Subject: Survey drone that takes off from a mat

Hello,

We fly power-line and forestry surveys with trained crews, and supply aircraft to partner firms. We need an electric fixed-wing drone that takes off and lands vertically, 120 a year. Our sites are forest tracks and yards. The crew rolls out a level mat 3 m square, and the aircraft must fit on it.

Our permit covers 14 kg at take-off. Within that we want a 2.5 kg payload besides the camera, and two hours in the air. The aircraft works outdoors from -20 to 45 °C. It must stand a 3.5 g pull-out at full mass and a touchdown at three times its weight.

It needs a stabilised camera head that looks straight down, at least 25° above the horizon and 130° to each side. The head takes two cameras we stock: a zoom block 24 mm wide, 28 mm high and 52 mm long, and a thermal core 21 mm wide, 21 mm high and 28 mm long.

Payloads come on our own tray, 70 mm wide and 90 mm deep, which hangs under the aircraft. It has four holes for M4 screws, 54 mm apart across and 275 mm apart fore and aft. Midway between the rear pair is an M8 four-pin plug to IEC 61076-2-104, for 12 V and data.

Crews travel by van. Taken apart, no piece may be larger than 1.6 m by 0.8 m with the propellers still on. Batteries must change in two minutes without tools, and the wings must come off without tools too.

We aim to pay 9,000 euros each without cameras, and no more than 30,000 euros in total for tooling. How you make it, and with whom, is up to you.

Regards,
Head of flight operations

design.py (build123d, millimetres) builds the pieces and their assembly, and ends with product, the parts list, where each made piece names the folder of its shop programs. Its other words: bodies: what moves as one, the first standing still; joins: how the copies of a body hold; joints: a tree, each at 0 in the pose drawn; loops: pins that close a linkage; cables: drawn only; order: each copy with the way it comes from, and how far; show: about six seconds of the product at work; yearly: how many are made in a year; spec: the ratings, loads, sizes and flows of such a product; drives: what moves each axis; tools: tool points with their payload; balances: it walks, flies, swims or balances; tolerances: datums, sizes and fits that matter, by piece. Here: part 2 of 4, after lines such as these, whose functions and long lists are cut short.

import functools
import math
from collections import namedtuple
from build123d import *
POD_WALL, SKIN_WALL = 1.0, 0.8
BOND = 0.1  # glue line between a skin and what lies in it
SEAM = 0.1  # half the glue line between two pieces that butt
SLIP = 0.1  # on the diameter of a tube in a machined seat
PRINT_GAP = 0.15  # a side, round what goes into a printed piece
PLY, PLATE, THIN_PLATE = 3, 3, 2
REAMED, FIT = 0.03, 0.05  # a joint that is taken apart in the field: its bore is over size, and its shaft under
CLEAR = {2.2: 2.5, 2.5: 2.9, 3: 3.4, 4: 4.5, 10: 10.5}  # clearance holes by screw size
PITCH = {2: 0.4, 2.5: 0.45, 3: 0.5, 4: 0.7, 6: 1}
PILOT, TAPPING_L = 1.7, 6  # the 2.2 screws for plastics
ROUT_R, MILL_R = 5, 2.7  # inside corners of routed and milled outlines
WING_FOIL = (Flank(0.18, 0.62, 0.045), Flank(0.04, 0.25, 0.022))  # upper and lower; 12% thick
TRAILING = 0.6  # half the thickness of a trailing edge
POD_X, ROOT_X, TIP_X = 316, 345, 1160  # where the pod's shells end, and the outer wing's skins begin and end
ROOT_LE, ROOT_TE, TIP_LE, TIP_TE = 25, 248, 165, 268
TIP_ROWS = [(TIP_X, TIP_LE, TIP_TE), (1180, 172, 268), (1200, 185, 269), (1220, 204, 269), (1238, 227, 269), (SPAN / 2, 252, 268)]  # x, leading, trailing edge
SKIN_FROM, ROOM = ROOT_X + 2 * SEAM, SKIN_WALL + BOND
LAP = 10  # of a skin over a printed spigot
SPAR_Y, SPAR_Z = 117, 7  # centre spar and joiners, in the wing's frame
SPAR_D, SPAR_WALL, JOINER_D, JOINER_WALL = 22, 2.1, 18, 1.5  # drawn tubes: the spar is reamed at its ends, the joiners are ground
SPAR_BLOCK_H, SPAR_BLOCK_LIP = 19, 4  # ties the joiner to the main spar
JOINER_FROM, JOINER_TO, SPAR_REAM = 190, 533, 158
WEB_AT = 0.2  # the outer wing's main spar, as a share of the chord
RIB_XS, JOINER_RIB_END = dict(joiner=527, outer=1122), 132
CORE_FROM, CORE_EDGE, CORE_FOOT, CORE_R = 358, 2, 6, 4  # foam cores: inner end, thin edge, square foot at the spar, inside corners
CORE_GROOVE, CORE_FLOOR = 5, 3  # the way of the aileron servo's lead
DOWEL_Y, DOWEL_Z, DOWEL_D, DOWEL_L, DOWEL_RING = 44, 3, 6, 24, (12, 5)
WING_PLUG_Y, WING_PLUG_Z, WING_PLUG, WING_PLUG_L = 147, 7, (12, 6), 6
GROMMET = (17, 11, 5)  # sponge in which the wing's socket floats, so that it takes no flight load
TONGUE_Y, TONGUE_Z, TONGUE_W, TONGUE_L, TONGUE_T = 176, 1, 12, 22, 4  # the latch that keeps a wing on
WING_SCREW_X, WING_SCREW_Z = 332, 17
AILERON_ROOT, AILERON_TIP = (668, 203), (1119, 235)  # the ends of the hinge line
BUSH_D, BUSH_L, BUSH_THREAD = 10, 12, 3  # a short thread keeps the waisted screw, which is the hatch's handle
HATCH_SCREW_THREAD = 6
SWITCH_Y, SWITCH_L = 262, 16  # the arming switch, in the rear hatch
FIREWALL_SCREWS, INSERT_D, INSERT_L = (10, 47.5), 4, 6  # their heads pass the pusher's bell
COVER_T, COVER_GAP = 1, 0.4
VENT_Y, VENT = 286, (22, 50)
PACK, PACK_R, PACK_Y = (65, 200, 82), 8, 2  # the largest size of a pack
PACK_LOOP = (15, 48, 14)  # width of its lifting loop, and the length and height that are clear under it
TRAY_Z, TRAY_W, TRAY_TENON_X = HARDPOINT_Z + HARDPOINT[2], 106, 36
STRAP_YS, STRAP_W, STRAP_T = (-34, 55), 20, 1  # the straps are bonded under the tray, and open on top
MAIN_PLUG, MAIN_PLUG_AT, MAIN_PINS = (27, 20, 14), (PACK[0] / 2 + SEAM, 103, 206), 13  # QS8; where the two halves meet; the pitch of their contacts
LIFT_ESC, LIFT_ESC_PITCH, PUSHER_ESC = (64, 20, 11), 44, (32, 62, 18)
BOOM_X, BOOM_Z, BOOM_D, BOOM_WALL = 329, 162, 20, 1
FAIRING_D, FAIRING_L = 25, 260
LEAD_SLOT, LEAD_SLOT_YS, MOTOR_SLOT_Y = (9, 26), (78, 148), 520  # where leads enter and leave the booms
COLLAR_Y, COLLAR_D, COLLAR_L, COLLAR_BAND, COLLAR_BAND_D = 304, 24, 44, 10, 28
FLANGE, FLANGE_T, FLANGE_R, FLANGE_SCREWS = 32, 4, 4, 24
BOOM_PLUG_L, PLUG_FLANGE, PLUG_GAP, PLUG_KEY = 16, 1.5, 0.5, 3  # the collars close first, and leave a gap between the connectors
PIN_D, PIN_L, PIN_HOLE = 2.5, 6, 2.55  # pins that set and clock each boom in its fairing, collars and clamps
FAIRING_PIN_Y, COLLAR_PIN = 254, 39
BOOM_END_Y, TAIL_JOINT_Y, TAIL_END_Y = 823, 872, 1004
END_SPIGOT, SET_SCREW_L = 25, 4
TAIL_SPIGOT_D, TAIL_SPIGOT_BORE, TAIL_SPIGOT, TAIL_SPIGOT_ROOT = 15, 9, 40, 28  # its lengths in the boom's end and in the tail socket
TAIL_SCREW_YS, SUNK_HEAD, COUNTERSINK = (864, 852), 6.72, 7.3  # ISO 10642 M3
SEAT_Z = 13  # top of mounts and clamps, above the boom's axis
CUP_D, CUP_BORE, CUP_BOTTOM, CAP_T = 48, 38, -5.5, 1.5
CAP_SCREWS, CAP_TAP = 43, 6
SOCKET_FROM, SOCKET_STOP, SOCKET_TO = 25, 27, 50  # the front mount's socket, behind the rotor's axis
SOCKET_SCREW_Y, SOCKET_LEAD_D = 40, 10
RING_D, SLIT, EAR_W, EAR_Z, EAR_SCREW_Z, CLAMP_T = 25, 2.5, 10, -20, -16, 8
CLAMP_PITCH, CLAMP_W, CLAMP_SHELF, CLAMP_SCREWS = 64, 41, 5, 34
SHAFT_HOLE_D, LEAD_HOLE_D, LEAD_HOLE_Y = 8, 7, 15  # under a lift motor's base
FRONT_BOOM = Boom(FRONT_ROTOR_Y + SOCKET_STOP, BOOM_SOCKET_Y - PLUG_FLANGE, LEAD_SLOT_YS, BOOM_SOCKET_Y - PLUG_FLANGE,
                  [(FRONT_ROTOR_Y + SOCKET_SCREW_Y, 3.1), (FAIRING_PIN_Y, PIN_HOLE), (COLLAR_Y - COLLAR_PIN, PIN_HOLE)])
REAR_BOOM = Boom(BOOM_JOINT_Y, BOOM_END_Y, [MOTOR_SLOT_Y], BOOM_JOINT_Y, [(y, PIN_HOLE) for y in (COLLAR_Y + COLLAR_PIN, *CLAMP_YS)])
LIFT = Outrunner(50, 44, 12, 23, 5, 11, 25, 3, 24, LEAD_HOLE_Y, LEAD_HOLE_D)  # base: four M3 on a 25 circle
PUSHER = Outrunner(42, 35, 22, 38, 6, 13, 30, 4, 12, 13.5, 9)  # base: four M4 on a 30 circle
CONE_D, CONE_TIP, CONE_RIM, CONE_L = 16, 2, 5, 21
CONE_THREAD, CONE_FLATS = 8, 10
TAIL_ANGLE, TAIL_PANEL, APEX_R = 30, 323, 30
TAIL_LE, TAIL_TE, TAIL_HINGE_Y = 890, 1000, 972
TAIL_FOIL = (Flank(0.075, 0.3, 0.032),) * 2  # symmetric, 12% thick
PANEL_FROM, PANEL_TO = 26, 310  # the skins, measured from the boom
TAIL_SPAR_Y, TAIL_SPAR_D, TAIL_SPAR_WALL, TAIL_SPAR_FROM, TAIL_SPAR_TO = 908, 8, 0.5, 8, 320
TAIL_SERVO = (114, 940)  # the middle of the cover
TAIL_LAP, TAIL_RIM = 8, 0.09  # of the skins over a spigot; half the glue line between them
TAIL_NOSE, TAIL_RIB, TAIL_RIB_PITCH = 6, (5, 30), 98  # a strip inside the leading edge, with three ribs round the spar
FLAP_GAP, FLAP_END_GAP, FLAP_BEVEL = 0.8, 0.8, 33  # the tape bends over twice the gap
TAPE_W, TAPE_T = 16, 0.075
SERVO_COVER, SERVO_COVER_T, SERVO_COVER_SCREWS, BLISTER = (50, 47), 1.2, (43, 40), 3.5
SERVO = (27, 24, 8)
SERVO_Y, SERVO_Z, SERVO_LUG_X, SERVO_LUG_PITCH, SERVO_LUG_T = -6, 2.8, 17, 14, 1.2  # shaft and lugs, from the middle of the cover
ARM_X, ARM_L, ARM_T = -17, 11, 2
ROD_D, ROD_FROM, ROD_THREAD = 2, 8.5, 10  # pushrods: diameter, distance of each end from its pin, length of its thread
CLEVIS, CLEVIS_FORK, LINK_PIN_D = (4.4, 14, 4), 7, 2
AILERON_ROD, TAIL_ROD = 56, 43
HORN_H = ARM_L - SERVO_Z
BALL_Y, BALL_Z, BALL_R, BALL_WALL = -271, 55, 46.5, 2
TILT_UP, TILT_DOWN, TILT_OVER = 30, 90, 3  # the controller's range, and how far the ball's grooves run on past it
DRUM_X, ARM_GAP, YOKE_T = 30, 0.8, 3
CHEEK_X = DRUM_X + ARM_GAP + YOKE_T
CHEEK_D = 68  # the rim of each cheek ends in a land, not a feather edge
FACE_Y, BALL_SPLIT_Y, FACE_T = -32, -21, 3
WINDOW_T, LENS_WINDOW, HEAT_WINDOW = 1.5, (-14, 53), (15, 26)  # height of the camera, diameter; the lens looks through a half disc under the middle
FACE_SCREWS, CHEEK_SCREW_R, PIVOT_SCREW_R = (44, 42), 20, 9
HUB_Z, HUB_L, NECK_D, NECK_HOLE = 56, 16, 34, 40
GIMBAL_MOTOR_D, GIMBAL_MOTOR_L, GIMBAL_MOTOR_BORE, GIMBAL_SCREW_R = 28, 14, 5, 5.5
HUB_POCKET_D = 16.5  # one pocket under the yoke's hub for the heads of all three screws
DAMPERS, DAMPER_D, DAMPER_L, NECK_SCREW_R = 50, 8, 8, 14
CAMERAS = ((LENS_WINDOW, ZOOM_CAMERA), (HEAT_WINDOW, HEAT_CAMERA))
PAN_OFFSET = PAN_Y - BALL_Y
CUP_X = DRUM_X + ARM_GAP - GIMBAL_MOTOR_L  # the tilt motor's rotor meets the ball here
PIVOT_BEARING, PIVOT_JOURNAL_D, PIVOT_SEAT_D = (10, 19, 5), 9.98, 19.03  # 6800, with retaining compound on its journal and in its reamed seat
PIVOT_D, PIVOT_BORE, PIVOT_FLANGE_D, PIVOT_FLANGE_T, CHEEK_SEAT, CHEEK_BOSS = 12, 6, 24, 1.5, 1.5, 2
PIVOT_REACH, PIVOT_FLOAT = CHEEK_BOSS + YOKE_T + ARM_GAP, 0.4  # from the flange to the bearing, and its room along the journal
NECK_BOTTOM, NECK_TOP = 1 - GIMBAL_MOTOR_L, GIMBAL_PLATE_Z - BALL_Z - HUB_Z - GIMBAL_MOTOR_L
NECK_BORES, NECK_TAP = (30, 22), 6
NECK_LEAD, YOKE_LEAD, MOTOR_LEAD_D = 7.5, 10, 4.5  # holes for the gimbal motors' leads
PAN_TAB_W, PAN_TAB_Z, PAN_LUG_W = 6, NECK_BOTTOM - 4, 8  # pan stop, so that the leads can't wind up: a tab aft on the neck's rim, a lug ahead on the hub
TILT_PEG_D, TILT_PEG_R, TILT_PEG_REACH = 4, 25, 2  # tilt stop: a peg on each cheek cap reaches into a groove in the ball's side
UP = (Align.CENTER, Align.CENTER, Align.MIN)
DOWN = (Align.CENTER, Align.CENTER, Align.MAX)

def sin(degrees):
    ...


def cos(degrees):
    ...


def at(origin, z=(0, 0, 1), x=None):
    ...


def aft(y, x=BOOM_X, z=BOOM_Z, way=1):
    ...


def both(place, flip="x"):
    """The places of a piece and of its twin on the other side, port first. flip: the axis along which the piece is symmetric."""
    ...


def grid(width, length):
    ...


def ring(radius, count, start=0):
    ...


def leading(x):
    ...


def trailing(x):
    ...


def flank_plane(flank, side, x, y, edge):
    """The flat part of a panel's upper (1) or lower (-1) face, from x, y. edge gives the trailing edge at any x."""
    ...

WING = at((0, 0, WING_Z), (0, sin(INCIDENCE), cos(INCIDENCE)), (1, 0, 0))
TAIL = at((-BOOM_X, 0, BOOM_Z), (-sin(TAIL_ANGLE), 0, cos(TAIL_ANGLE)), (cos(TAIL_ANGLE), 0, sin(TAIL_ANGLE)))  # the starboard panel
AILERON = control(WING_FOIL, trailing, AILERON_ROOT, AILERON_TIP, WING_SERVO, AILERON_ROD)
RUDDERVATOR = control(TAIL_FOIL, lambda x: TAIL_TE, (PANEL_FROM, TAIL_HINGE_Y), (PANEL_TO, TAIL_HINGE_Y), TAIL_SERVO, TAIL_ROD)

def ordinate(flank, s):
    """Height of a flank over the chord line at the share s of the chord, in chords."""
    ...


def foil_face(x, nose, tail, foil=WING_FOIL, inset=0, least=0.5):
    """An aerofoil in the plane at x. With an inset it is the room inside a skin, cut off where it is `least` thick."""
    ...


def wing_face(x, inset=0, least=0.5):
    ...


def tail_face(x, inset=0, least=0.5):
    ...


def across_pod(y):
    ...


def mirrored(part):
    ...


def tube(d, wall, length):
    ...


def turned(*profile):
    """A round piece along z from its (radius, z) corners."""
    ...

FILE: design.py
# ================================================================ booms
def make_port_fairing():
    """Joins centre wing, boom and outer wing."""
    boom = at((BOOM_X, 0, BOOM_Z), (0, 1, 0))
    room = POD_WALL + BOND
    with BuildPart() as fairing:
        loft([WING * wing_face(x) for x in (POD_X + 2 * SEAM, ROOT_X)], ruled=True)
        extrude(WING * Pos(1, 0) * wing_face(POD_X, room, 2), amount=LAP + 1, dir=(-1, 0, 0))
        with Locations((BOOM_X, ROOT_LE + 6, BOOM_Z)):
            Box(FAIRING_D - 8, SPAR_Y, 18, align=(Align.CENTER, Align.MIN, Align.MIN))
        with Locations(boom):
            Cylinder(FAIRING_D / 2, FAIRING_L, align=UP)
        with Locations(WING * Pos(WING_SCREW_X, TONGUE_Y, WING_SCREW_Z)):
            Cylinder(7.5, 8, align=DOWN)
        # two rooms for the leads, open toward the pod and into the boom
        for front, rear, end in ((DOWEL_Y + 7, SPAR_Y - 14, 3), (SPAR_Y + 14, TONGUE_Y - 10, WING_PLUG_L + 1.5)):
            add(fairing_room(front, rear, room + 1.5, end), mode=Mode.SUBTRACT)
        with BuildSketch(Plane.XY.offset(BOOM_Z)):
            with Locations(*[(BOOM_X, y) for y in LEAD_SLOT_YS]):
                SlotOverall(LEAD_SLOT[1], LEAD_SLOT[0], rotation=90)
        extrude(amount=FAIRING_D - 5, mode=Mode.SUBTRACT)
        with Locations(boom):
            Cylinder(BOOM_D / 2 + PRINT_GAP, FAIRING_L, align=UP, mode=Mode.SUBTRACT)
            Cone(BOOM_D / 2 + 0.8, BOOM_D / 2, 0.8, align=UP, mode=Mode.SUBTRACT)
        with Locations((BOOM_X, FAIRING_PIN_Y, BOOM_Z)):
            Cylinder(PIN_HOLE / 2, FAIRING_D, align=UP, mode=Mode.SUBTRACT)
        joint = Plane(WING * Plane.YZ.offset(ROOT_X).location)
        for y, z, d, depth in ((SPAR_Y, SPAR_Z, SPAR_D + 2 * PRINT_GAP, ROOT_X), (DOWEL_Y, DOWEL_Z, DOWEL_D + SLIP, DOWEL_L / 2 + 2)):
            with Locations(joint.location * Pos(y, z)):
                Cylinder(d / 2, depth, align=DOWN, mode=Mode.SUBTRACT)
                Cone(d / 2 - 0.1, d / 2 + 0.6, 0.7, align=DOWN, mode=Mode.SUBTRACT)
        with Locations(joint.location * Pos(WING_PLUG_Y, WING_PLUG_Z)):  # the socket's back rests on the floor of the grommet's pocket
            Box(*GROMMET[:2], WING_PLUG_L, align=DOWN, mode=Mode.SUBTRACT)
            Cylinder(2.5, WING_PLUG_L + 2, align=DOWN, mode=Mode.SUBTRACT)
        with Locations(joint.location * Pos(TONGUE_Y, TONGUE_Z + TONGUE_T / 2)):
            Box(TONGUE_W + 0.6, TONGUE_T + 0.5, TONGUE_L + 1, align=DOWN, mode=Mode.SUBTRACT)
        with Locations(WING * Pos(WING_SCREW_X, TONGUE_Y, WING_SCREW_Z)):
            Cylinder(CLEAR[4] / 2, WING_SCREW_Z + 1, align=DOWN, mode=Mode.SUBTRACT)
    return fairing.part


def fairing_room(front, rear, wall, end):
    with BuildPart() as room:
        extrude(wing_face(ROOT_X - end, wall), amount=ROOT_X - POD_X + LAP, dir=(-1, 0, 0))
        with Locations((BOOM_X, front, 0)):
            Box(100, rear - front, 50, align=(Align.CENTER, Align.MIN, Align.MIN), mode=Mode.INTERSECT)
    return WING * room.part


def make_starboard_fairing():
    return mirrored(make_port_fairing())


def boom(sizes):
    """A boom tube along y, from y = 0; its slots, the notch for its connector's key and its holes all lie in its top."""
    with BuildPart() as part:
        add(at((0, 0, 0), (0, 1, 0)) * tube(BOOM_D, BOOM_WALL, sizes.rear - sizes.front))
        with BuildSketch(Plane((0, -sizes.front, 0))):
            with Locations(*[(0, y) for y in sizes.slots]):
                SlotOverall(LEAD_SLOT[1], LEAD_SLOT[0], rotation=90)
            with Locations((0, sizes.keyed)):
                SlotCenterToCenter(2 * PLUG_KEY, PLUG_KEY, rotation=90)
            for y, d in sizes.holes:
                with Locations((0, y)):
                    Circle(d / 2)
        extrude(amount=BOOM_D, mode=Mode.SUBTRACT)
    return part.part


def make_front_boom():
    return boom(FRONT_BOOM)


def make_rear_boom():
    return boom(REAR_BOOM)


def collar(hole, band):
    """A flanged sleeve; z runs from the joint's face, and its pin lies along y."""
    with BuildPart() as part:
        with BuildSketch():
            RectangleRounded(FLANGE, FLANGE, FLANGE_R)
        extrude(amount=FLANGE_T)
        Cylinder(COLLAR_D / 2, COLLAR_L, align=UP)
        if band:
            with Locations((0, 0, COLLAR_L)):
                Cylinder(COLLAR_BAND_D / 2, band, align=DOWN)
        Hole(BOOM_D / 2 + SLIP / 2)
        chamfer(part.edges().filter_by(GeomType.CIRCLE).filter_by(lambda edge: abs(2 * edge.radius - BOOM_D - SLIP) < 0.01), 0.5)
        with Locations(*grid(FLANGE_SCREWS, FLANGE_SCREWS)):
            Hole(hole / 2)
        with Locations(at((0, 0, COLLAR_PIN), (0, 1, 0))):
            Cylinder(PIN_HOLE / 2, FLANGE, align=UP, mode=Mode.SUBTRACT)
    return part.part


def make_front_collar():
    return collar(3, COLLAR_BAND)


def make_rear_collar():
    return collar(CLEAR[3], 0)


def make_boom_end():
    """Takes the tail's spigot; z runs aft from the boom's end."""
    inner, spigot, length = (TAIL_SPIGOT_D + REAMED) / 2, BOOM_D / 2 - BOOM_WALL - BOND, TAIL_JOINT_Y - BOOM_END_Y
    with BuildPart() as end:
        add(turned((inner, -END_SPIGOT), (spigot - 0.5, -END_SPIGOT), (spigot, 0.5 - END_SPIGOT), (spigot, 0), (BOOM_D / 2, 0), (BOOM_D / 2, length),
                   (inner + 0.5, length), (inner, length - 0.5)))
        with Locations(*[at((-BOOM_D / 2, 0, y - BOOM_END_Y), (-1, 0, 0)) for y in TAIL_SCREW_YS]):
            CounterSinkHole(CLEAR[3] / 2, COUNTERSINK / 2, BOOM_D / 2, 90)
    return end.part


def make_tail_spigot():
    """Bonded into a tail socket; two screws draw it against the bore of the boom's end. z runs aft from the joint."""
    r, bore = (TAIL_SPIGOT_D - FIT) / 2, TAIL_SPIGOT_BORE / 2
    with BuildPart() as spigot:
        add(turned((bore, -TAIL_SPIGOT), (r - 0.8, -TAIL_SPIGOT), (r, 0.8 - TAIL_SPIGOT), (r, TAIL_SPIGOT_ROOT), (bore, TAIL_SPIGOT_ROOT)))
        with Locations(*[at((0, 0, y - TAIL_JOINT_Y), (-1, 0, 0)) for y in TAIL_SCREW_YS]):
            Cylinder(3 / 2, BOOM_D, align=UP, mode=Mode.SUBTRACT)
    return spigot.part


def make_boom_clamp():
    with BuildPart() as clamp:
        with BuildSketch(Plane.XZ) as profile:
            Circle(RING_D / 2)
            Rectangle(RING_D, SEAT_Z, align=(Align.CENTER, Align.MIN))
            Rectangle(EAR_W, -EAR_Z, align=(Align.CENTER, Align.MAX))
            with Locations((0, SEAT_Z)):
                Rectangle(CLAMP_W, CLAMP_SHELF, align=(Align.CENTER, Align.MAX))
            fillet(profile.vertices().filter_by(lambda v: abs(abs(v.X) - EAR_W / 2) < 0.01 and v.Y > EAR_Z + 1), MILL_R)
            fillet(profile.vertices().filter_by(lambda v: abs(abs(v.X) - RING_D / 2) < 0.01 and v.Y > 1), MILL_R)
            Circle(BOOM_D / 2, mode=Mode.SUBTRACT)
            Rectangle(SLIT, -EAR_Z, align=(Align.CENTER, Align.MAX), mode=Mode.SUBTRACT)
        extrude(amount=CLAMP_T / 2, both=True)
        with Locations(at((0, 0, EAR_SCREW_Z), (1, 0, 0))):  # clearance in one ear, M3 in the other
            Cylinder(3 / 2, EAR_W + 2, mode=Mode.SUBTRACT)
            Cylinder(CLEAR[3] / 2, EAR_W / 2 + 1, align=UP, mode=Mode.SUBTRACT)
        with Locations(*[(s * CLAMP_SCREWS / 2, 0, SEAT_Z) for s in (1, -1)]):
            Cylinder(3 / 2, CLAMP_SHELF, align=DOWN, mode=Mode.SUBTRACT)
        Cylinder(PIN_HOLE / 2, SEAT_Z, align=UP, mode=Mode.SUBTRACT)
    return clamp.part


def mount_plan():
    with BuildSketch() as plan:
        Circle(CUP_D / 2)
        Rectangle(RING_D, SOCKET_TO, align=(Align.CENTER, Align.MIN))
        fillet(plan.vertices().filter_by(lambda v: 10 < v.Y < SOCKET_TO - 1), 6)
    return plan.sketch


def make_front_mount():
    """A cup under the motor, with a bonded socket for the boom; the origin is where rotor and boom axes cross."""
    with BuildPart() as mount:
        extrude(Pos(0, 0, CUP_BOTTOM) * mount_plan(), amount=SEAT_Z - CUP_BOTTOM)
        with Locations((0, SOCKET_FROM, 0)):
            Box(CUP_D, SOCKET_TO, RING_D, align=(Align.CENTER, Align.MIN, Align.MAX), mode=Mode.SUBTRACT)
        with Locations(aft(SOCKET_FROM, 0, 0)):
            Cylinder(RING_D / 2, SOCKET_TO - SOCKET_FROM, align=UP)
        with Locations((0, 0, SEAT_Z - PLATE)):
            Cylinder(CUP_BORE / 2, SEAT_Z - PLATE - CUP_BOTTOM, align=DOWN, mode=Mode.SUBTRACT)
        with Locations(aft(SOCKET_STOP, 0, 0)):
            Cylinder(BOOM_D / 2 + SLIP / 2, SOCKET_TO, align=UP, mode=Mode.SUBTRACT)
            Cylinder(SOCKET_LEAD_D / 2, SOCKET_STOP - CUP_BORE / 2 + 1, align=DOWN, mode=Mode.SUBTRACT)
        with Locations(aft(SOCKET_TO, 0, 0)):
            Cone(BOOM_D / 2 + SLIP / 2, BOOM_D / 2 + SLIP / 2 + 0.5, 0.5, align=DOWN, mode=Mode.SUBTRACT)
        with Locations((0, SOCKET_SCREW_Y, 0)):
            Cylinder(3 / 2, SEAT_Z, align=UP, mode=Mode.SUBTRACT)
        with Locations(*[(x, y, CUP_BOTTOM) for x, y in ring(CAP_SCREWS / 2, 2)]):
            Cylinder(2.5 / 2, CAP_TAP, align=UP, mode=Mode.SUBTRACT)
            Cylinder((2.5 - PITCH[2.5]) / 2, CAP_TAP + 3 * PITCH[2.5], align=UP, mode=Mode.SUBTRACT)
        extrude(Pos(0, 0, SEAT_Z) * motor_holes(1), amount=-PLATE, mode=Mode.SUBTRACT)
    return mount.part


def motor_holes(lead_side):
    with BuildSketch() as holes:
        Circle(SHAFT_HOLE_D / 2)
        with Locations(*ring(LIFT.circle / 2, 4, 45)):
            Circle(CLEAR[LIFT.thread] / 2)
        with Locations((0, lead_side * LEAD_HOLE_Y)):
            Circle(LEAD_HOLE_D / 2)
    return holes.sketch


def make_mount_cap():
    """Covers the motor's screws and bullet plugs in the cup."""
    with BuildPart() as cap:
        Cylinder(CUP_D / 2, CAP_T, align=DOWN)
        with Locations(*ring(CAP_SCREWS / 2, 2)):
            Hole(CLEAR[2.5] / 2)
    return cap.part


def make_motor_plate():
    with BuildPart() as plate:
        with BuildSketch() as plan:
            RectangleRounded(CLAMP_W + 1, CLAMP_PITCH + CLAMP_T + 1, 4)
            Circle(CUP_D / 2)
            fillet(plan.vertices().filter_by(lambda v: abs(math.hypot(v.X, v.Y) - CUP_D / 2) < 0.01 and abs(v.Y) > 1), 6)
            add(motor_holes(-1), mode=Mode.SUBTRACT)
            with Locations(*grid(CLAMP_SCREWS, CLAMP_PITCH)):
                Circle(CLEAR[3] / 2, mode=Mode.SUBTRACT)
        extrude(amount=PLATE)
    return plate.part


def make_cone_nut():
    """Holds the pusher propeller on its M6 shaft; the propeller's drag tightens it."""
    with BuildPart() as nut:
        add(turned((0, 0), (CONE_D / 2, 0), (CONE_D / 2, CONE_RIM), (CONE_TIP / 2, CONE_L), (0, CONE_L)))
        Cylinder(PUSHER.shaft / 2, CONE_THREAD + 1.5, align=UP, mode=Mode.SUBTRACT)
        Cylinder(PUSHER.shaft / 2 - 0.5, CONE_THREAD + 3, align=UP, mode=Mode.SUBTRACT)
        with Locations((0, 0, CONE_RIM + 0.5)):  # flats for a spanner
            with PolarLocations(CONE_FLATS / 2, 2):
                Box(CONE_D, CONE_D, CONE_L, align=(Align.MIN, Align.CENTER, Align.MIN), mode=Mode.SUBTRACT)
    return nut.part


# ================================================================ outer wings
def half_skin(face, ends, side, rim):
    with BuildPart() as skin:
        loft([face(x) for x in ends], ruled=True)
        loft([face(x, SKIN_WALL, 0.1) for x in ends], ruled=True, mode=Mode.SUBTRACT)
        split(bisect_by=Plane.XY.offset(side * rim), keep=Keep.TOP if side > 0 else Keep.BOTTOM)
    return skin.part


def in_plan(place):
    """A frame as it is seen from above."""
    plane = Plane(place)
    return Location((plane.origin.X, plane.origin.Y), math.degrees(math.atan2(plane.x_dir.Y, plane.x_dir.X)))


def aileron_notch():
    with BuildSketch() as notch:
        with Locations(in_plan(AILERON.hinge) * Pos(AILERON.length / 2, 40 - FLAP_GAP)):
            RectangleRounded(AILERON.length, 80, MILL_R)
    return notch.sketch


def servo_opening(surface):
    with BuildSketch() as opening:
        with Locations(in_plan(surface.servo)):
            RectangleRounded(SERVO_COVER[0] + 2 * COVER_GAP, SERVO_COVER[1] + 2 * COVER_GAP, 3 + COVER_GAP)
    return opening.sketch


def wing_skin(side):
    with BuildPart() as skin:
        add(half_skin(wing_face, (SKIN_FROM, TIP_X - 2 * SEAM), side, BOND / 2))
        extrude(aileron_notch(), amount=30, both=True, mode=Mode.SUBTRACT)
        if side < 0:
            extrude(servo_opening(AILERON), amount=30, both=True, mode=Mode.SUBTRACT)
    return skin.part


def make_port_upper_skin():
    return wing_skin(1)


def make_port_lower_skin():
    return wing_skin(-1)


def make_starboard_upper_skin():
    return mirrored(wing_skin(1))


def make_starboard_lower_skin():
    return mirrored(wing_skin(-1))


def make_port_wing_tip():
    with BuildPart() as tip:
        loft([foil_face(*row) for row in TIP_ROWS])
        extrude(wing_face(TIP_X, ROOM, 1.5), amount=LAP, dir=(-1, 0, 0))
        with Locations((TIP_X, TIP_LE + 3, 0)):  # clear of the skins' nose
            Box(2 * LAP, LAP, 30, align=(Align.MAX, Align.MAX, Align.CENTER), mode=Mode.SUBTRACT)
        loft([foil_face(x, nose, tail, inset=ROOM + 1, least=1.5) for x, nose, tail in [(TIP_X - LAP, TIP_LE, TIP_TE), TIP_ROWS[2]]], ruled=True, mode=Mode.SUBTRACT)
    return tip.part


def make_starboard_wing_tip():
    return mirrored(make_port_wing_tip())


def web_y(x):
    return leading(x) + WEB_AT * (trailing(x) - leading(x))


def hinge_y(x):
    (x0, y0), (x1, y1) = AILERON_ROOT, AILERON_TIP
    return y0 + (y1 - y0) * (x - x0) / (x1 - x0)


def room_at(x, y, foil=WING_FOIL, edges=(leading, trailing)):
    """Floor and ceiling for a spar inside the skins."""
    nose, tail = (edge(x) for edge in edges)
    top, bottom = ((tail - nose) * ordinate(flank, (y - nose) / (tail - nose)) + TRAILING - ROOM for flank in foil)
    return -bottom, top


def make_wing_root_rib():
    with BuildPart() as rib:
        with BuildSketch():
            add(Plane.YZ.offset(SKIN_FROM + PLY).to_local_coords(wing_face(SKIN_FROM + PLY, ROOM, 3)))
            for y, z, d in ((SPAR_Y, SPAR_Z, JOINER_D + 2 * SEAM), (DOWEL_Y, DOWEL_Z, DOWEL_D + SEAM)):
                with Locations((y, z)):
                    Circle(d / 2, mode=Mode.SUBTRACT)
            for y, z, width, height in ((WING_PLUG_Y, WING_PLUG_Z, *WING_PLUG), (TONGUE_Y, TONGUE_Z + TONGUE_T / 2, TONGUE_W, TONGUE_T)):
                with Locations((y, z)):
                    Rectangle(width + 2 * SEAM, height + 2 * SEAM, mode=Mode.SUBTRACT)
        extrude(amount=PLY)
    return rib.part


def wing_rib(name, rear, holes):
    """A rib from the main spar aft to y = rear. holes: (y, z, d)."""
    x = RIB_XS[name] + PLY
    front = web_y(x) + PLY / 2 + SEAM
    with BuildPart() as rib:
        with BuildSketch():
            add(Plane.YZ.offset(x).to_local_coords(wing_face(x, ROOM, 3)))
            with Locations((front, 0)):
                Rectangle(rear - front, 60, align=(Align.MIN, Align.CENTER), mode=Mode.INTERSECT)
            for y, z, d in holes:
                with Locations((y, z)):
                    Circle(d / 2, mode=Mode.SUBTRACT)
        extrude(amount=PLY)
    return rib.part


def make_joiner_rib():
    return wing_rib("joiner", JOINER_RIB_END, [(SPAR_Y, SPAR_Z, JOINER_D + 2 * SEAM)])


def make_outer_rib():
    return wing_rib("outer", trailing(RIB_XS["outer"]), [(200, 3, 5)])


def strip(length, first, last):
    """A flat spar along x between two (floor, ceiling) pairs; its thickness lies about z = 0."""
    with BuildPart() as spar:
        with BuildSketch():
            Polygon((0, first[0]), (length, last[0]), (length, last[1]), (0, first[1]), align=None)
        extrude(amount=PLY / 2, both=True)
    return spar.part


def upright(start, end):
    """The place of a strip that stands on a line of the plan."""
    way = Vector(*end) - Vector(*start)
    return at((*start, 0), way.cross(Vector(0, 0, 1)), way)


MAIN_SPAR = [(x, web_y(x)) for x in (SKIN_FROM + PLY + 0.4, TIP_X - LAP - 1)]
AILERON_SPAR = [(x, hinge_y(x) - FLAP_GAP - PLY / 2 - SEAM) for x in (AILERON_ROOT[0] - 3, RIB_XS["outer"] - 0.3)]
HINGE_SPAR = [(x, TAIL_HINGE_Y - FLAP_GAP - PLY / 2) for x in (PANEL_FROM + TAIL_LAP + 1, PANEL_TO - TAIL_LAP - 1)]
NOSE_CORE = upright(*MAIN_SPAR) * Pos(0, 0, PLY / 2 + BOND)  # the front face of the main spar
LOWER_FLANK = flank_plane(WING_FOIL[1], -1, CORE_FROM, WING_PLUG_Y, trailing)
REAR_CORE = Pos(0, 0, ROOM) * at(LOWER_FLANK.origin, LOWER_FLANK.z_dir, Vector(0, 1, 0).cross(LOWER_FLANK.z_dir))  # the flat of the lower skin


def make_main_spar():
    return strip(math.dist(*MAIN_SPAR), *(room_at(x, y - PLY) for x, y in MAIN_SPAR))


def make_aileron_spar():
    return strip(math.dist(*AILERON_SPAR), *(room_at(x, y + PLY / 2) for x, y in AILERON_SPAR))


def wing_room():
    with BuildPart() as room:
        loft([wing_face(x, ROOM, CORE_EDGE) for x in (ROOT_X, TIP_X)], ruled=True)
    return room.part


def make_port_nose_core():
    """Fills the wing ahead of the main spar, on which it stands, and backs the seam of the leading edge."""
    with BuildPart() as core:
        add(NOSE_CORE.inverse() * wing_room())
        with Locations((CORE_FROM - ROOT_X, 0, CORE_FOOT)):
            Box(math.dist(*MAIN_SPAR) - CORE_FROM + ROOT_X - PLY, 60, 60, align=(Align.MIN, Align.CENTER, Align.MIN), mode=Mode.INTERSECT)
        extrude(core.faces().sort_by(Axis.Z)[0], amount=CORE_FOOT)
    return core.part


def make_starboard_nose_core():
    return mirrored(make_port_nose_core())


def on_core(x, y):
    """A point of the wing's plan, in the plan of the rear core."""
    return tuple(Plane(REAR_CORE).to_local_coords(Vector(x, y, SPAR_Z)))[:2]


def rear_core_plan():
    """Clear of joiner, spars and servo."""
    gap = PLY / 2 + 0.6
    rib, aileron, end = RIB_XS["joiner"] + PLY + CORE_R, AILERON_SPAR[0][0] - CORE_R, RIB_XS["outer"] - 0.5
    thin = (CORE_EDGE + 2 * (ROOM - TRAILING)) / (WING_FOIL[0].slope + WING_FOIL[1].slope) + 1
    corners = [(CORE_FROM, JOINER_RIB_END + 1), (rib, JOINER_RIB_END + 1), *[(x, web_y(x) + gap) for x in (rib, end)],
               *[(x, hinge_y(x) - FLAP_GAP - PLY / 2 - SEAM - gap) for x in (end, aileron)], *[(x, trailing(x) - thin) for x in (aileron, CORE_FROM)]]
    with BuildSketch() as plan:
        Polygon(*[on_core(*corner) for corner in corners], align=None)
        with Locations(in_plan(REAR_CORE.inverse() * AILERON.servo) * Pos(0, SERVO_COVER[1] / 2 + 4)):
            Rectangle(SERVO_COVER[0] + 8, 2 * SERVO_COVER[1], align=(Align.CENTER, Align.MAX), mode=Mode.SUBTRACT)
        fillet(plan.vertices(), CORE_R)
    return plan.sketch


def lead_groove():
    """Its ends, at the root and in the servo's bay."""
    return [on_core(ROOT_X, WING_PLUG_Y), on_core(*tuple((AILERON.servo * Pos(-SERVO_COVER[0] / 2, 8)).position)[:2])]


def make_port_rear_core():
    """Fills the wing behind the main spar; z = 0 is its flat underside."""
    with BuildPart() as core:
        add(REAR_CORE.inverse() * wing_room())
        extrude(rear_core_plan(), amount=30, both=True, mode=Mode.INTERSECT)
        start, end = (Vector(*spot) for spot in lead_groove())
        with BuildSketch(Plane.XY.offset(CORE_FLOOR)):
            SlotCenterPoint((start + end) / 2, end, CORE_GROOVE)
        extrude(amount=30, dir=(0, 0, 1), mode=Mode.SUBTRACT)
    return core.part


def make_starboard_rear_core():
    return mirrored(make_port_rear_core())


def make_spar_block():
    """Bonded to the back of the main spar and round the front of the joiner, whose axis is x, from the root rib."""
    root = SKIN_FROM + PLY + SEAM
    length = RIB_XS["joiner"] - SEAM - root

    def plan_view(start, end, front, rear):
        with BuildSketch() as plan:
            Polygon(*[(x, web_y(root + x) + PLY / 2 + front - SPAR_Y) for x in (start, end)], (end, -rear), (start, -rear), align=None)
        return plan.sketch

    with BuildPart() as block:
        extrude(plan_view(0, length, BOND, SPAR_BLOCK_LIP), amount=SPAR_BLOCK_H / 2, both=True)
        with Locations(at((0, 0, 0), (1, 0, 0))):
            Cylinder(JOINER_D / 2 + BOND, length, align=UP, mode=Mode.SUBTRACT)
        for start in (12, 50, 88):  # windows, between cross webs
            extrude(plan_view(start, start + 32, 2.5, JOINER_D / 2 + 2.5), amount=SPAR_BLOCK_H, both=True, mode=Mode.SUBTRACT)
    return block.part


def make_dowel_ring():
    return tube(DOWEL_RING[0], (DOWEL_RING[0] - DOWEL_D - SEAM) / 2, DOWEL_RING[1])


def make_wing_joiner():
    return tube(JOINER_D - FIT, JOINER_WALL - FIT / 2, JOINER_TO - JOINER_FROM)


def make_socket_grommet():
    with BuildPart() as grommet:
        with BuildSketch():
            RectangleRounded(*GROMMET[:2], 1)
            Rectangle(*WING_PLUG, mode=Mode.SUBTRACT)
        extrude(amount=GROMMET[2])
    return grommet.part


def make_wing_tongue():
    """Its shoulders bear on the back of the root rib, at x = 0."""
    with BuildPart() as tongue:
        with BuildSketch() as plan:
            Rectangle(TONGUE_L + PLY, TONGUE_W, align=(Align.MAX, Align.CENTER))
            Rectangle(6, 2 * TONGUE_W, align=(Align.MIN, Align.CENTER))
            fillet(plan.vertices().group_by(Axis.X)[0], 3)
        extrude(amount=TONGUE_T)
        with Locations((WING_SCREW_X - SKIN_FROM - PLY, 0)):
            Hole(4 / 2)
    return tongue.part


# ================================================================ control surfaces
def flap_section(chord, foil):
    """Corners (y, z) of a control surface whose upper face is z = 0, behind a hinge at y = 0."""
    wedge = math.tan(math.atan(foil[0].slope) + math.atan(foil[1].slope))
    bevel = sin(FLAP_BEVEL) / cos(FLAP_BEVEL)
    depth = (2 * TRAILING + (chord - FLAP_GAP) * wedge) / (1 + bevel * wedge)
    return [(FLAP_GAP, 0), (chord, 0), (chord, -2 * TRAILING), (FLAP_GAP + depth * bevel, -depth)]


def flap_ends(surface, edge_points):
    """Each end's x and chord, in the hinge's frame."""
    return [(x, Plane(surface.hinge).to_local_coords(Vector(*point, TRAILING)).Y) for x, point in zip((FLAP_END_GAP, surface.length - FLAP_END_GAP), edge_points)]


AILERON_ENDS = flap_ends(AILERON, [(x, trailing(x)) for x in (AILERON_ROOT[0] - 3, AILERON_TIP[0] - 3)])
RUDDERVATOR_ENDS = flap_ends(RUDDERVATOR, [(x, TAIL_TE) for x in (PANEL_FROM, PANEL_TO)])


def flap(ends, foil):
    with BuildPart() as part:
        for x, chord in ends:
            with BuildSketch(Plane.YZ.offset(x)):
                Polygon(*flap_section(chord, foil), align=None)
        loft(ruled=True)
    return part.part


def make_port_aileron():
    return flap(AILERON_ENDS, WING_FOIL)


def make_starboard_aileron():
    return mirrored(make_port_aileron())


def make_ruddervator():
    with BuildPart() as part:
        add(Pos(-RUDDERVATOR.length / 2, 0) * flap(RUDDERVATOR_ENDS, TAIL_FOIL))
    return part.part


def hinge_tape(surface):
    with BuildPart() as tape:
        Box(round(surface.length) - 4, TAPE_W, TAPE_T, align=UP)
    return tape.part


def make_aileron_hinge():
    return hinge_tape(AILERON)


def make_ruddervator_hinge():
    return hinge_tape(RUDDERVATOR)

def make_servo_frame():
    with BuildPart() as part:
        with BuildSketch(Plane.XY.offset(SERVO_COVER_T)):
            RectangleRounded(SERVO_COVER[0] + 6, SERVO_COVER[1] + 6, 4)
            RectangleRounded(SERVO_COVER_SCREWS[0], SERVO_COVER_SCREWS[1] - 7, 2, mode=Mode.SUBTRACT)
        extrude(amount=3.3)
        with Locations(*[(x, y, SERVO_COVER_T) for x, y in grid(*SERVO_COVER_SCREWS)]):
            Cylinder(2.5, 4.5, align=UP)
            Cylinder(PILOT / 2, TAPPING_L, align=UP, mode=Mode.SUBTRACT)
    return part.part


def servo_lugs():
    return [(SERVO_LUG_X, s * SERVO_LUG_PITCH / 2) for s in (-1, 1)]


def make_servo_cover():
    """Carries the servo in a blister; z = 0 is the outer face."""
    with BuildPart() as cover:
        with BuildSketch():
            RectangleRounded(*SERVO_COVER, 3)
        extrude(amount=SERVO_COVER_T)
        with BuildSketch():
            with Locations((3.5, 0)):
                RectangleRounded(SERVO[0] + 10, SERVO[1] + 5, 3)
        extrude(amount=-BLISTER, taper=20)
        with Locations(*servo_lugs()):
            Cylinder(2.8, SERVO_Z - SERVO_LUG_T / 2, align=UP)
        with Locations((0, 0, SERVO_Z - SERVO[2] / 2 - SEAM)):
            Box(SERVO[0] + 0.6, SERVO[1] + 0.6, SERVO[2], align=UP, mode=Mode.SUBTRACT)
        with Locations(*servo_lugs()):
            Hole(PILOT / 2)
        with Locations((ARM_X, 0)):
            Box(ARM_T + 2.6, 33, 10, mode=Mode.SUBTRACT)
        with Locations(*grid(*SERVO_COVER_SCREWS)):
            Hole(CLEAR[2.2] / 2)
    return cover.part


def make_horn():
    """Bonded under a control surface; the hole lies under the origin."""
    with BuildPart() as horn:
        with Locations((0, 5.5, 0)):
            Box(16, 13, 1, align=DOWN)
        with BuildSketch(Plane.YZ):
            with Locations((0, -HORN_H)):
                Circle(3)
            Polygon((-1, 0), (-3, -HORN_H), (2.4, -HORN_H - 1.8), (10, -1), (10, 0), align=None)
        extrude(amount=ARM_T / 2, both=True)
        with Locations(at((ARM_T / 2, 0, -HORN_H), (1, 0, 0))):
            CounterSinkHole((LINK_PIN_D + FIT) / 2, LINK_PIN_D / 2 + 0.4, ARM_T, 90)
    return horn.part


def pushrod(length):
    """Straight wire with a thread at each end, for a link whose pins lie at y = 0 and y = length."""
    with BuildPart() as rod:
        with Locations(aft(ROD_FROM, 0, 0)):
            Cylinder(ROD_D / 2, length - 2 * ROD_FROM, align=UP)
    return rod.part


def make_aileron_rod():
    return pushrod(AILERON_ROD)


def make_ruddervator_rod():
    return pushrod(TAIL_ROD)


# ================================================================ tail
def tail_skin(side):
    with BuildPart() as skin:
        add(half_skin(tail_face, (PANEL_FROM + 2 * SEAM, PANEL_TO - 2 * SEAM), side, TAIL_RIM))
        split(bisect_by=across_pod(TAIL_HINGE_Y - FLAP_GAP), keep=Keep.TOP)
        if side < 0:
            extrude(servo_opening(RUDDERVATOR), amount=30, both=True, mode=Mode.SUBTRACT)
    return skin.part


def make_outer_tail_skin():
    with BuildPart() as skin:
        add(Pos(-(PANEL_FROM + PANEL_TO) / 2, 0) * tail_skin(1))
    return skin.part


def make_starboard_tail_skin():
    return tail_skin(-1)


def make_port_tail_skin():
    return mirrored(tail_skin(-1))


def make_tail_spar():
    return tube(TAIL_SPAR_D, TAIL_SPAR_WALL, TAIL_SPAR_TO - TAIL_SPAR_FROM)


def make_hinge_spar():
    room = room_at(0, TAIL_HINGE_Y - FLAP_GAP, TAIL_FOIL, (lambda x: TAIL_LE, lambda x: TAIL_TE))
    return strip(math.dist(*HINGE_SPAR), room, room)


def make_tail_nose_strip():
    """Both skins lap over it at the leading edge, and its ribs tie them to the spar; x = 0 is the middle of the panel."""
    length = math.dist(*HINGE_SPAR)
    with BuildPart() as part:
        extrude(tail_face(0, ROOM), amount=length / 2, both=True)
        with BuildSketch(Plane((0, TAIL_LE, 0))):
            Rectangle(length, TAIL_NOSE, align=(Align.CENTER, Align.MIN))
            with GridLocations(TAIL_RIB_PITCH, 0, 3, 1):
                Rectangle(*TAIL_RIB, align=(Align.CENTER, Align.MIN))
        extrude(amount=BOOM_D, both=True, mode=Mode.INTERSECT)
        with Locations(at((0, TAIL_SPAR_Y, 0), (1, 0, 0))):
            Cylinder(TAIL_SPAR_D / 2 + PRINT_GAP, length, mode=Mode.SUBTRACT)
    return part.part


def tail_spigot(start, end):
    """What a tail panel's skins lap over."""
    with BuildPart() as spigot:
        loft([tail_face(x, ROOM) for x in (start, end)], ruled=True)
        split(bisect_by=across_pod(TAIL_HINGE_Y - 1), keep=Keep.TOP)
    return spigot.part


def make_tail_socket():
    """In the panel's frame: the cone that ends a boom, with the panel's root."""
    r, seat = BOOM_D / 2, (TAIL_SPIGOT_D - FIT) / 2 + PRINT_GAP
    lead_y = TAIL_SERVO[1]
    with BuildPart() as socket:
        with BuildSketch():
            with BuildLine():
                Polyline((0, TAIL_END_Y), (0, TAIL_JOINT_Y), (r, TAIL_JOINT_Y), (r, lead_y))
                Bezier((r, lead_y), (r, TAIL_HINGE_Y), (r / 2, TAIL_END_Y), (0, TAIL_END_Y))
            make_face()
        revolve(axis=Axis.Y)
        loft([foil_face(x, nose, TAIL_TE, TAIL_FOIL) for x, nose in ((0, TAIL_JOINT_Y + 2), (13, TAIL_LE - 4), (PANEL_FROM, TAIL_LE))])
        add(tail_spigot(PANEL_FROM, PANEL_FROM + TAIL_LAP))
        with Locations(at((0, lead_y + 12, 0), (0, 1, 0))):
            Cylinder(TAIL_SPIGOT_BORE / 2, TAIL_END_Y, align=DOWN, mode=Mode.SUBTRACT)
        with BuildSketch(Plane.YZ):
            with Locations((lead_y - 2, 0)):
                SlotOverall(24, 4)
        extrude(amount=PANEL_TO, mode=Mode.SUBTRACT)
        with Locations(at((TAIL_SPAR_FROM - 0.5, TAIL_SPAR_Y, 0), (1, 0, 0))):
            Cylinder(TAIL_SPAR_D / 2 + PRINT_GAP, PANEL_TO, align=UP, mode=Mode.SUBTRACT)
        with Locations(aft(TAIL_JOINT_Y, 0, 0)):
            Cylinder(seat, TAIL_SPIGOT_ROOT, align=UP, mode=Mode.SUBTRACT)
            Cone(seat + 0.5, seat - 0.1, 0.6, align=UP, mode=Mode.SUBTRACT)
    return socket.part


def make_tail_apex():
    """The flat top of the tail, with a spigot for each panel."""
    def path(start):
        corners = [(TAIL * Pos(s, 0, 0)).position for s in (start, TAIL_PANEL)]
        with BuildLine() as line:
            FilletPolyline(*corners, *[Vector(-p.X, p.Y, p.Z) for p in corners[::-1]], radius=APEX_R)
        return line.wire()

    with BuildPart() as hollow:
        sweep(TAIL * tail_face(PANEL_TO + 1.5, 1.2, 1.5), path=path(PANEL_TO + 1.5))
        split(bisect_by=across_pod(TAIL_SPAR_Y + TAIL_SPAR_D), keep=Keep.BOTTOM)
    with BuildPart() as apex:
        sweep(TAIL * tail_face(PANEL_TO), path=path(PANEL_TO))
        for place in both(TAIL, "z"):
            add(place * tail_spigot(PANEL_TO - TAIL_LAP, PANEL_TO))
        add(hollow.part, mode=Mode.SUBTRACT)
        for y, d, reach in ((TAIL_SPAR_Y, TAIL_SPAR_D + 2 * PRINT_GAP, TAIL_SPAR_TO + 0.5), (TAIL_SERVO[1] - 10, 6, PANEL_TO + 3), (TAIL_SERVO[1], 5, PANEL_TO + 3)):
            with Locations(*both(TAIL * at((reach, y, 0), (1, 0, 0)))):
                Cylinder(d / 2, 30, align=DOWN, mode=Mode.SUBTRACT)
    return apex.part


# ================================================================ gimbal; the origin is the ball's centre
def across_ball(x):
    return Plane.YZ.offset(x)


def make_yoke():
    with BuildPart() as hood:
        with BuildSketch(Plane.XZ) as profile:
            Rectangle(2 * CHEEK_X, HUB_Z - 4, align=(Align.CENTER, Align.MIN))
            fillet(profile.vertices().group_by(Axis.Y)[-1], 9)
        revolve(axis=Axis((0, 0, 0), (-1, 0, 0)), revolution_arc=62)
    with BuildPart() as lead_way:
        Sphere(BALL_R + 3.3)
        with Locations((-3, PAN_OFFSET, 20)):
            Box(CHEEK_X + 2, 3, BALL_R, align=(Align.MIN, Align.CENTER, Align.MIN), mode=Mode.INTERSECT)
    with BuildPart() as drum_room:
        Sphere(BALL_R + ARM_GAP, rotation=(0, 90, 0))
        with Locations((0, 0, 0)):
            Box(2 * (DRUM_X + ARM_GAP), 200, 200, mode=Mode.INTERSECT)
    with BuildPart() as yoke:
        Sphere(BALL_R, rotation=(0, 90, 0))
        Cylinder(CHEEK_D / 2, 2 * CHEEK_X, rotation=(0, 90, 0), mode=Mode.INTERSECT)
        add(Rot(4, 0, 0) * hood.part)
        with Locations((0, PAN_OFFSET, HUB_Z)):
            Cylinder(GIMBAL_MOTOR_D / 2, HUB_L, align=DOWN)
            Box(PAN_LUG_W, NECK_D / 2, HUB_L, align=(Align.CENTER, Align.MAX, Align.MAX))
        with BuildSketch(across_ball(0)):
            with Locations(*ring(CHEEK_SCREW_R, 3, 270)):
                Circle(3.2)
        extrude(amount=CHEEK_X + CHEEK_BOSS, both=True)
        with Locations(across_ball(-CHEEK_X).location):
            Cylinder(PIVOT_FLANGE_D / 2 + 0.5, CHEEK_BOSS, align=DOWN)
        add(drum_room.part, mode=Mode.SUBTRACT)
        add(lead_way.part, mode=Mode.SUBTRACT)
        with Locations((0, PAN_OFFSET, HUB_Z)):
            Cylinder(GIMBAL_MOTOR_BORE / 2, 14, align=DOWN, mode=Mode.SUBTRACT)
            with Locations(*ring(GIMBAL_SCREW_R, 3, 60)):
                Cylinder(CLEAR[2.5] / 2, 14, align=DOWN, mode=Mode.SUBTRACT)
            with Locations((0, 0, -PLATE)):
                Cylinder(HUB_POCKET_D / 2, 12, align=DOWN, mode=Mode.SUBTRACT)
        with BuildSketch(across_ball(DRUM_X)):
            Circle(GIMBAL_MOTOR_BORE / 2)
            with Locations(*ring(GIMBAL_SCREW_R, 3)):
                Circle(CLEAR[2.5] / 2)
            with Locations((PAN_OFFSET, 23)):
                SlotOverall(9, 3, rotation=90)
            with Locations((0, YOKE_LEAD + 1)):
                Circle(MOTOR_LEAD_D / 2)
        extrude(amount=5, mode=Mode.SUBTRACT)
        with BuildSketch(across_ball(-DRUM_X)):
            Circle(PIVOT_D / 2 + PRINT_GAP)
            with Locations(*ring(PIVOT_SCREW_R, 3, 90)):
                Circle(PILOT / 2)
        extrude(amount=-PIVOT_REACH, mode=Mode.SUBTRACT)
        with BuildSketch(across_ball(0)):
            with Locations(*ring(CHEEK_SCREW_R, 3, 270)):
                Circle(PILOT / 2)
            with Locations((0, TILT_PEG_R)):
                Circle(TILT_PEG_D / 2 + PRINT_GAP)
        extrude(amount=CHEEK_X + CHEEK_BOSS, both=True, mode=Mode.SUBTRACT)
    return yoke.part


def make_cheek_cap():
    """z points away from the ball's centre."""
    with BuildPart() as cap:
        Sphere(BALL_R)
        Sphere(BALL_R - 1.5, mode=Mode.SUBTRACT)
        with Locations(*[(x, y, CHEEK_X + CHEEK_BOSS) for x, y in ring(CHEEK_SCREW_R, 3, 270)]):
            Cylinder(3.6, 10, align=UP)
        split(bisect_by=Plane.XY.offset(CHEEK_X))
        with Locations((0, TILT_PEG_R, DRUM_X - TILT_PEG_REACH)):
            Cylinder(TILT_PEG_D / 2, BALL_R - DRUM_X, align=UP)
        chamfer(cap.edges().group_by(Axis.Z)[0], 0.3)
        Sphere(BALL_R, mode=Mode.INTERSECT)
        with Locations(*[(x, y, CHEEK_X + CHEEK_BOSS + CHEEK_SEAT) for x, y in ring(CHEEK_SCREW_R, 3, 270)]):
            Cylinder(CLEAR[2.2] / 2, 10, mode=Mode.SUBTRACT)
            Cylinder(2.5, 10, align=UP, mode=Mode.SUBTRACT)
    return cap.part


def make_tilt_pivot():
    """z points into the ball, from the yoke's pad."""
    bore, width = PIVOT_JOURNAL_D / 2, PIVOT_BEARING[2] + PIVOT_FLOAT
    shoulder = PIVOT_REACH - PIVOT_FLOAT
    with BuildPart() as pivot:
        add(turned((PIVOT_BORE / 2, -PIVOT_FLANGE_T), (PIVOT_FLANGE_D / 2, -PIVOT_FLANGE_T), (PIVOT_FLANGE_D / 2, 0), (PIVOT_D / 2, 0), (PIVOT_D / 2, shoulder),
                   (bore, shoulder), (bore, shoulder + width), (bore - 0.5, shoulder + width + 0.5), (PIVOT_BORE / 2, shoulder + width + 0.5)))
        with Locations(*ring(PIVOT_SCREW_R, 3, 90)):
            Hole(CLEAR[2.2] / 2)
    return pivot.part


@functools.cache
def drum(wall=0):
    """The tilting part of the ball, or the room in it."""
    with BuildPart() as part:
        Sphere(BALL_R - wall, rotation=(0, 90, 0))
        with Locations((0, FACE_Y + FACE_T * bool(wall), 0)):
            Box(2 * (DRUM_X - wall), 200, 200, align=(Align.CENTER, Align.MIN, Align.CENTER), mode=Mode.INTERSECT)
    return part.part


def face_bosses(y, length):
    with BuildPart() as bosses:
        with BuildSketch(across_pod(y)):
            for x, z in grid(*FACE_SCREWS):
                with Locations((x + math.copysign(3, x), z)):
                    SlotOverall(13.5, 7.5)
        extrude(amount=-length)
        add(drum(BALL_WALL / 2), mode=Mode.INTERSECT)
    return bosses.part


def tilt_groove(wall):
    """The way of a cheek cap's peg over the ball's side, with its play and a wall round it."""
    with BuildSketch() as groove:
        with BuildLine(mode=Mode.PRIVATE):
            middle = CenterArc((0, 0), TILT_PEG_R, 90 - TILT_DOWN - TILT_OVER, TILT_UP + TILT_DOWN + 2 * TILT_OVER)
        SlotArc(middle, TILT_PEG_D + 2 * (ARM_GAP + wall))
    return groove.sketch


def make_ball_back():
    with BuildPart() as back:
        add(drum())
        add(drum(BALL_WALL), mode=Mode.SUBTRACT)
        add(face_bosses(BALL_SPLIT_Y, 8))
        for side in (1, -1):
            for wall, mode in ((BALL_WALL, Mode.ADD), (0, Mode.SUBTRACT)):
                with BuildSketch(across_ball(side * DRUM_X)):
                    add(tilt_groove(wall))
                extrude(amount=-side * (TILT_PEG_REACH + ARM_GAP + wall), mode=mode)
        with Locations(across_ball(CUP_X - PLATE).location):
            Cylinder(GIMBAL_MOTOR_D / 2 + 2.5, DRUM_X - CUP_X + PLATE, align=UP)
        with Locations(across_ball(-DRUM_X).location):
            Cylinder(PIVOT_BEARING[1] / 2 + 3, PIVOT_BEARING[2] + 1.5, align=UP)
            Cylinder(PIVOT_SEAT_D / 2, PIVOT_BEARING[2], align=UP, mode=Mode.SUBTRACT)
            Cylinder(PIVOT_BEARING[1] / 2 - 1, 10, align=UP, mode=Mode.SUBTRACT)
        with Locations(across_ball(CUP_X).location):
            Cylinder(GIMBAL_MOTOR_D / 2 + 1, DRUM_X, align=UP, mode=Mode.SUBTRACT)
            Cylinder(GIMBAL_MOTOR_BORE / 2, 10, mode=Mode.SUBTRACT)
            with Locations(*ring(GIMBAL_SCREW_R, 3, 90)):
                Cylinder(CLEAR[2.5] / 2, 10, mode=Mode.SUBTRACT)
        split(bisect_by=across_pod(BALL_SPLIT_Y), keep=Keep.BOTTOM)
        with BuildSketch(across_pod(BALL_SPLIT_Y)):
            with Locations(*grid(*FACE_SCREWS)):
                Circle(PILOT / 2)
        extrude(amount=-6.5, mode=Mode.SUBTRACT)
    return back.part


def pane(window, gap=0):
    """A window's outline, with the middle of the ball's face at the origin and y up."""
    z, d = window
    with BuildSketch() as shape:
        with Locations((0, 0 if window is LENS_WINDOW else z)):
            Circle(d / 2)
        if window is LENS_WINDOW:
            Rectangle(d, d, align=(Align.CENTER, Align.MIN), mode=Mode.SUBTRACT)
            fillet(shape.vertices().group_by(Axis.Y)[-1], 2)
        if gap:
            offset(amount=gap)
    return shape.sketch


def make_ball_face():
    with BuildPart() as face:
        add(drum())
        add(drum(BALL_WALL), mode=Mode.SUBTRACT)
        add(face_bosses(FACE_Y, 12))
        for (z, _), (width, _, height) in CAMERAS:  # a socket for each camera
            with Locations((0, FACE_Y + FACE_T, z)):
                Box(width + 3, 6, height + 3, align=(Align.CENTER, Align.MIN, Align.CENTER))
        for (z, d), (width, _, height) in CAMERAS:
            with Locations((0, FACE_Y + FACE_T, z)):
                Box(width + 2 * PRINT_GAP, 7, height + 2 * PRINT_GAP, align=(Align.CENTER, Align.MIN, Align.CENTER), mode=Mode.SUBTRACT)
            with Locations(at((0, FACE_Y, z), (0, 1, 0))):
                Cylinder(min(d - 4, width - 3) / 2, FACE_T, align=UP, mode=Mode.SUBTRACT)
        with BuildSketch(across_pod(FACE_Y)):
            add([pane(window, PRINT_GAP) for window, _ in CAMERAS])
        extrude(amount=WINDOW_T, dir=(0, 1, 0), mode=Mode.SUBTRACT)
        split(bisect_by=across_pod(BALL_SPLIT_Y), keep=Keep.TOP)
        with Locations(*[at((x, BALL_SPLIT_Y - CHEEK_SEAT, z), (0, -1, 0)) for x, z in grid(*FACE_SCREWS)]):
            Cylinder(CLEAR[2.2] / 2, 10, mode=Mode.SUBTRACT)
            Cylinder(2.5, 12, align=UP, mode=Mode.SUBTRACT)
    return face.part


def make_gimbal_neck():
    """Houses the pan motor, whose stator meets it at z = 0."""
    r, (low, high), bore = NECK_D / 2, (d / 2 for d in NECK_BORES), GIMBAL_MOTOR_BORE / 2
    with BuildPart() as neck:
        add(turned((bore, 0), (low, 0), (low, PAN_TAB_Z), (r - 0.5, PAN_TAB_Z), (r, PAN_TAB_Z + 0.5), (r, NECK_TOP), (high, NECK_TOP), (high, PLATE), (bore, PLATE)))
        with BuildSketch(Plane.XY.offset(PAN_TAB_Z)):
            Circle(NECK_D)
            Rectangle(PAN_TAB_W, 2 * NECK_D, align=(Align.CENTER, Align.MIN), mode=Mode.SUBTRACT)
        extrude(amount=NECK_BOTTOM - PAN_TAB_Z, mode=Mode.SUBTRACT)
        with Locations(*ring(GIMBAL_SCREW_R, 3, 270)):
            Hole(CLEAR[2.5] / 2)
        with Locations((0, NECK_LEAD)):
            Hole(MOTOR_LEAD_D / 2)
        with Locations(*[(x, y, NECK_TOP) for x, y in ring(NECK_SCREW_R, 4)]):
            Cylinder(3 / 2, NECK_TAP, align=DOWN, mode=Mode.SUBTRACT)
            Cylinder((3 - PITCH[3]) / 2, NECK_TAP + 3 * PITCH[3], align=DOWN, mode=Mode.SUBTRACT)
    return neck.part


def make_gimbal_plate():
    with BuildPart() as plate:
        with BuildSketch():
            RectangleRounded(DAMPERS + 10, DAMPERS + 10, 5)
            Circle(10, mode=Mode.SUBTRACT)
            with Locations(*grid(DAMPERS, DAMPERS), *ring(NECK_SCREW_R, 4)):
                Circle(CLEAR[3] / 2, mode=Mode.SUBTRACT)
        extrude(amount=THIN_PLATE)
    return plate.part


# ================================================================ bought parts
HEADS = {"ISO4762": {3: (5.5, 3, 2.5), 4: (7, 4, 3)}, "ISO7380": {2.5: (4.7, 1.4, 1.5), 3: (5.7, 1.65, 2), 4: (7.6, 2.2, 2.5)}}  # diameter, height, key


def make_screw(standard, d, length):
    head, height, key = HEADS[standard][d]
    crown = [(head / 2, 0.9 * height), (0.45 * head, height)] if standard == "ISO4762" else [(head / 2, 0.15 * height), (0.42 * head, 0.55 * height), (0.25 * head, height)]
    with BuildPart() as screw:
        add(turned((0, -length), (0.38 * d, -length), (d / 2, 0.12 * d - length), (d / 2, 0), (head / 2, 0), *crown, (0, height)))
        with BuildSketch(Plane.XY.offset(height)):
            RegularPolygon(key / 2, 6, major_radius=False)
        extrude(amount=-0.55 * height, mode=Mode.SUBTRACT)
    return screw.part


def make_tapping_screw():
    with BuildPart() as screw:
        add(turned((0, -TAPPING_L), (0.2, -TAPPING_L), (1.1, 1.8 - TAPPING_L), (1.1, 0), (2.1, 0), (2.1, 1.1), (1.4, 1.8), (0, 1.8)))
        with Locations((0, 0, 1.8)):
            Box(2, 0.5, 1.6, mode=Mode.SUBTRACT)
            Box(0.5, 2, 1.6, mode=Mode.SUBTRACT)
    return screw.part


def make_set_screw():
    with BuildPart() as screw:
        add(turned((0, -SET_SCREW_L), (1.15, -SET_SCREW_L), (1.5, 0.4 - SET_SCREW_L), (1.5, 0), (0, 0)))
        with BuildSketch():
            RegularPolygon(0.75, 6, major_radius=False)
        extrude(amount=-2, mode=Mode.SUBTRACT)
    return screw.part


def make_sunk_screw():
    with BuildPart() as screw:
        add(turned((0, -6), (1.2, -6), (1.5, -5.7), (1.5, 1.5 - SUNK_HEAD / 2), (SUNK_HEAD / 2, 0), (0, 0)))
        with BuildSketch():
            RegularPolygon(1, 6, major_radius=False)
        extrude(amount=-1.3, mode=Mode.SUBTRACT)
    return screw.part


def make_insert():
    return turned((1.5, -INSERT_L), (INSERT_D / 2, -INSERT_L), (INSERT_D / 2, 0), (1.5, 0))


THUMB_HEAD = [(7.5, 0), (8, 0.5), (8, 3), (7.5, 3.5), (0, 3.5)]


def make_thumb_screw():
    return turned((0, -16), (1.5, -16), (2, -15.5), (2, 0), *THUMB_HEAD)


def make_hatch_screw():
    tip = -BUSH_L - HATCH_SCREW_THREAD
    return turned((0, tip), (1.5, tip), (2, tip + 0.5), (2, -BUSH_L), (1.5, 0.5 - BUSH_L), (1.5, 0), *THUMB_HEAD)


def make_dowel(d, length):
    r, edge = d / 2, d / 10
    return turned((0, 0), (r - edge, 0), (r, edge), (r, length - edge), (r - edge, length), (0, length))


def make_post(length):
    with BuildPart() as post:
        with BuildSketch():
            RegularPolygon(2.5, 6, major_radius=False)
        extrude(amount=length)
        Cylinder(1.5, 5, align=DOWN)
        with Locations((0, 0, length)):
            Cylinder(1.5, 6, align=DOWN, mode=Mode.SUBTRACT)
    return post.part


def make_damper():
    r = DAMPER_D / 2
    return turned((0, -4), (1.5, -4), (1.5, 0), (r, 0), (r, 2), (r - 1, DAMPER_L / 2), (r, DAMPER_L - 2), (r, DAMPER_L), (1.5, DAMPER_L), (1.5, 3), (0, 3))


def make_case(size, radius=2):
    """An electronic unit, standing on z = 0."""
    with BuildPart() as case:
        with BuildSketch():
            RectangleRounded(*size[:2], radius)
        extrude(amount=size[2])
        chamfer(case.edges().group_by(Axis.Z)[-1], min(radius / 2, 2))
    return case.part


def make_arming_switch():
    r = BUSH_D / 2
    return turned((0, -SWITCH_L), (r, -SWITCH_L), (r, 0), (r - 1.5, 0), (r - 1.5, 1.5), (r - 2, 2), (0, 2))


def make_pusher_controller():
    with BuildPart() as controller:
        add(make_case(PUSHER_ESC))
        with GridLocations(4, 0, 5, 1):  # fins, over the vent
            Box(2, VENT[1], 8, mode=Mode.SUBTRACT)
    return controller.part


def make_battery():
    with BuildPart() as pack:
        Box(*PACK, align=UP)
        fillet(pack.edges().filter_by(Axis.Y), PACK_R)
        width, length, height = PACK_LOOP
        with BuildSketch(Plane.YZ):
            with Locations((0, PACK[2])):
                RectangleRounded(length + 2 * STRAP_T, 2 * (height + STRAP_T), PACK_R)
                RectangleRounded(length, 2 * height, PACK_R - STRAP_T, mode=Mode.SUBTRACT)
        extrude(amount=width / 2, both=True)
        with Locations((0, MAIN_PLUG_AT[1] - PACK_Y, MAIN_PLUG_AT[2] - TRAY_Z - THIN_PLATE)):  # its socket is potted into its rear end
            Box(*MAIN_PLUG, align=(Align.CENTER, Align.MAX, Align.CENTER), mode=Mode.SUBTRACT)
    return pack.part


def make_strap():
    """Round both packs and the tray; z = 0 is the tray's underside."""
    width, height = 2 * PACK[0] + 2 * SEAM, PACK[2] + THIN_PLATE
    with BuildPart() as strap:
        with BuildSketch(Plane.XZ):
            with Locations((0, height / 2)):
                RectangleRounded(width + 2 * STRAP_T, height + 2 * STRAP_T, PACK_R)
                RectangleRounded(width, height, PACK_R - STRAP_T, mode=Mode.SUBTRACT)
        extrude(amount=STRAP_W / 2, both=True)
    return strap.part


def make_connector(width, height, length, depth, play, male):
    """One half of a keyed plug, behind its mating face z = 0."""
    with BuildPart() as half:
        Box(width, height, length, align=DOWN)
        with BuildSketch() as nose:
            Rectangle(width - 2 - 2 * play * male, height - 2 - 2 * play * male)
            chamfer(nose.vertices().group_by(Axis.X)[-1], height / 5)
        extrude(amount=depth - 0.2 if male else -depth, mode=Mode.ADD if male else Mode.SUBTRACT)
        if male:
            chamfer(half.edges().group_by(Axis.Z)[-1], 0.8)
    return half.part


def make_main_connector(male):
    return make_connector(MAIN_PLUG[0], MAIN_PLUG[2], MAIN_PLUG[1], 6, 0.05, male)
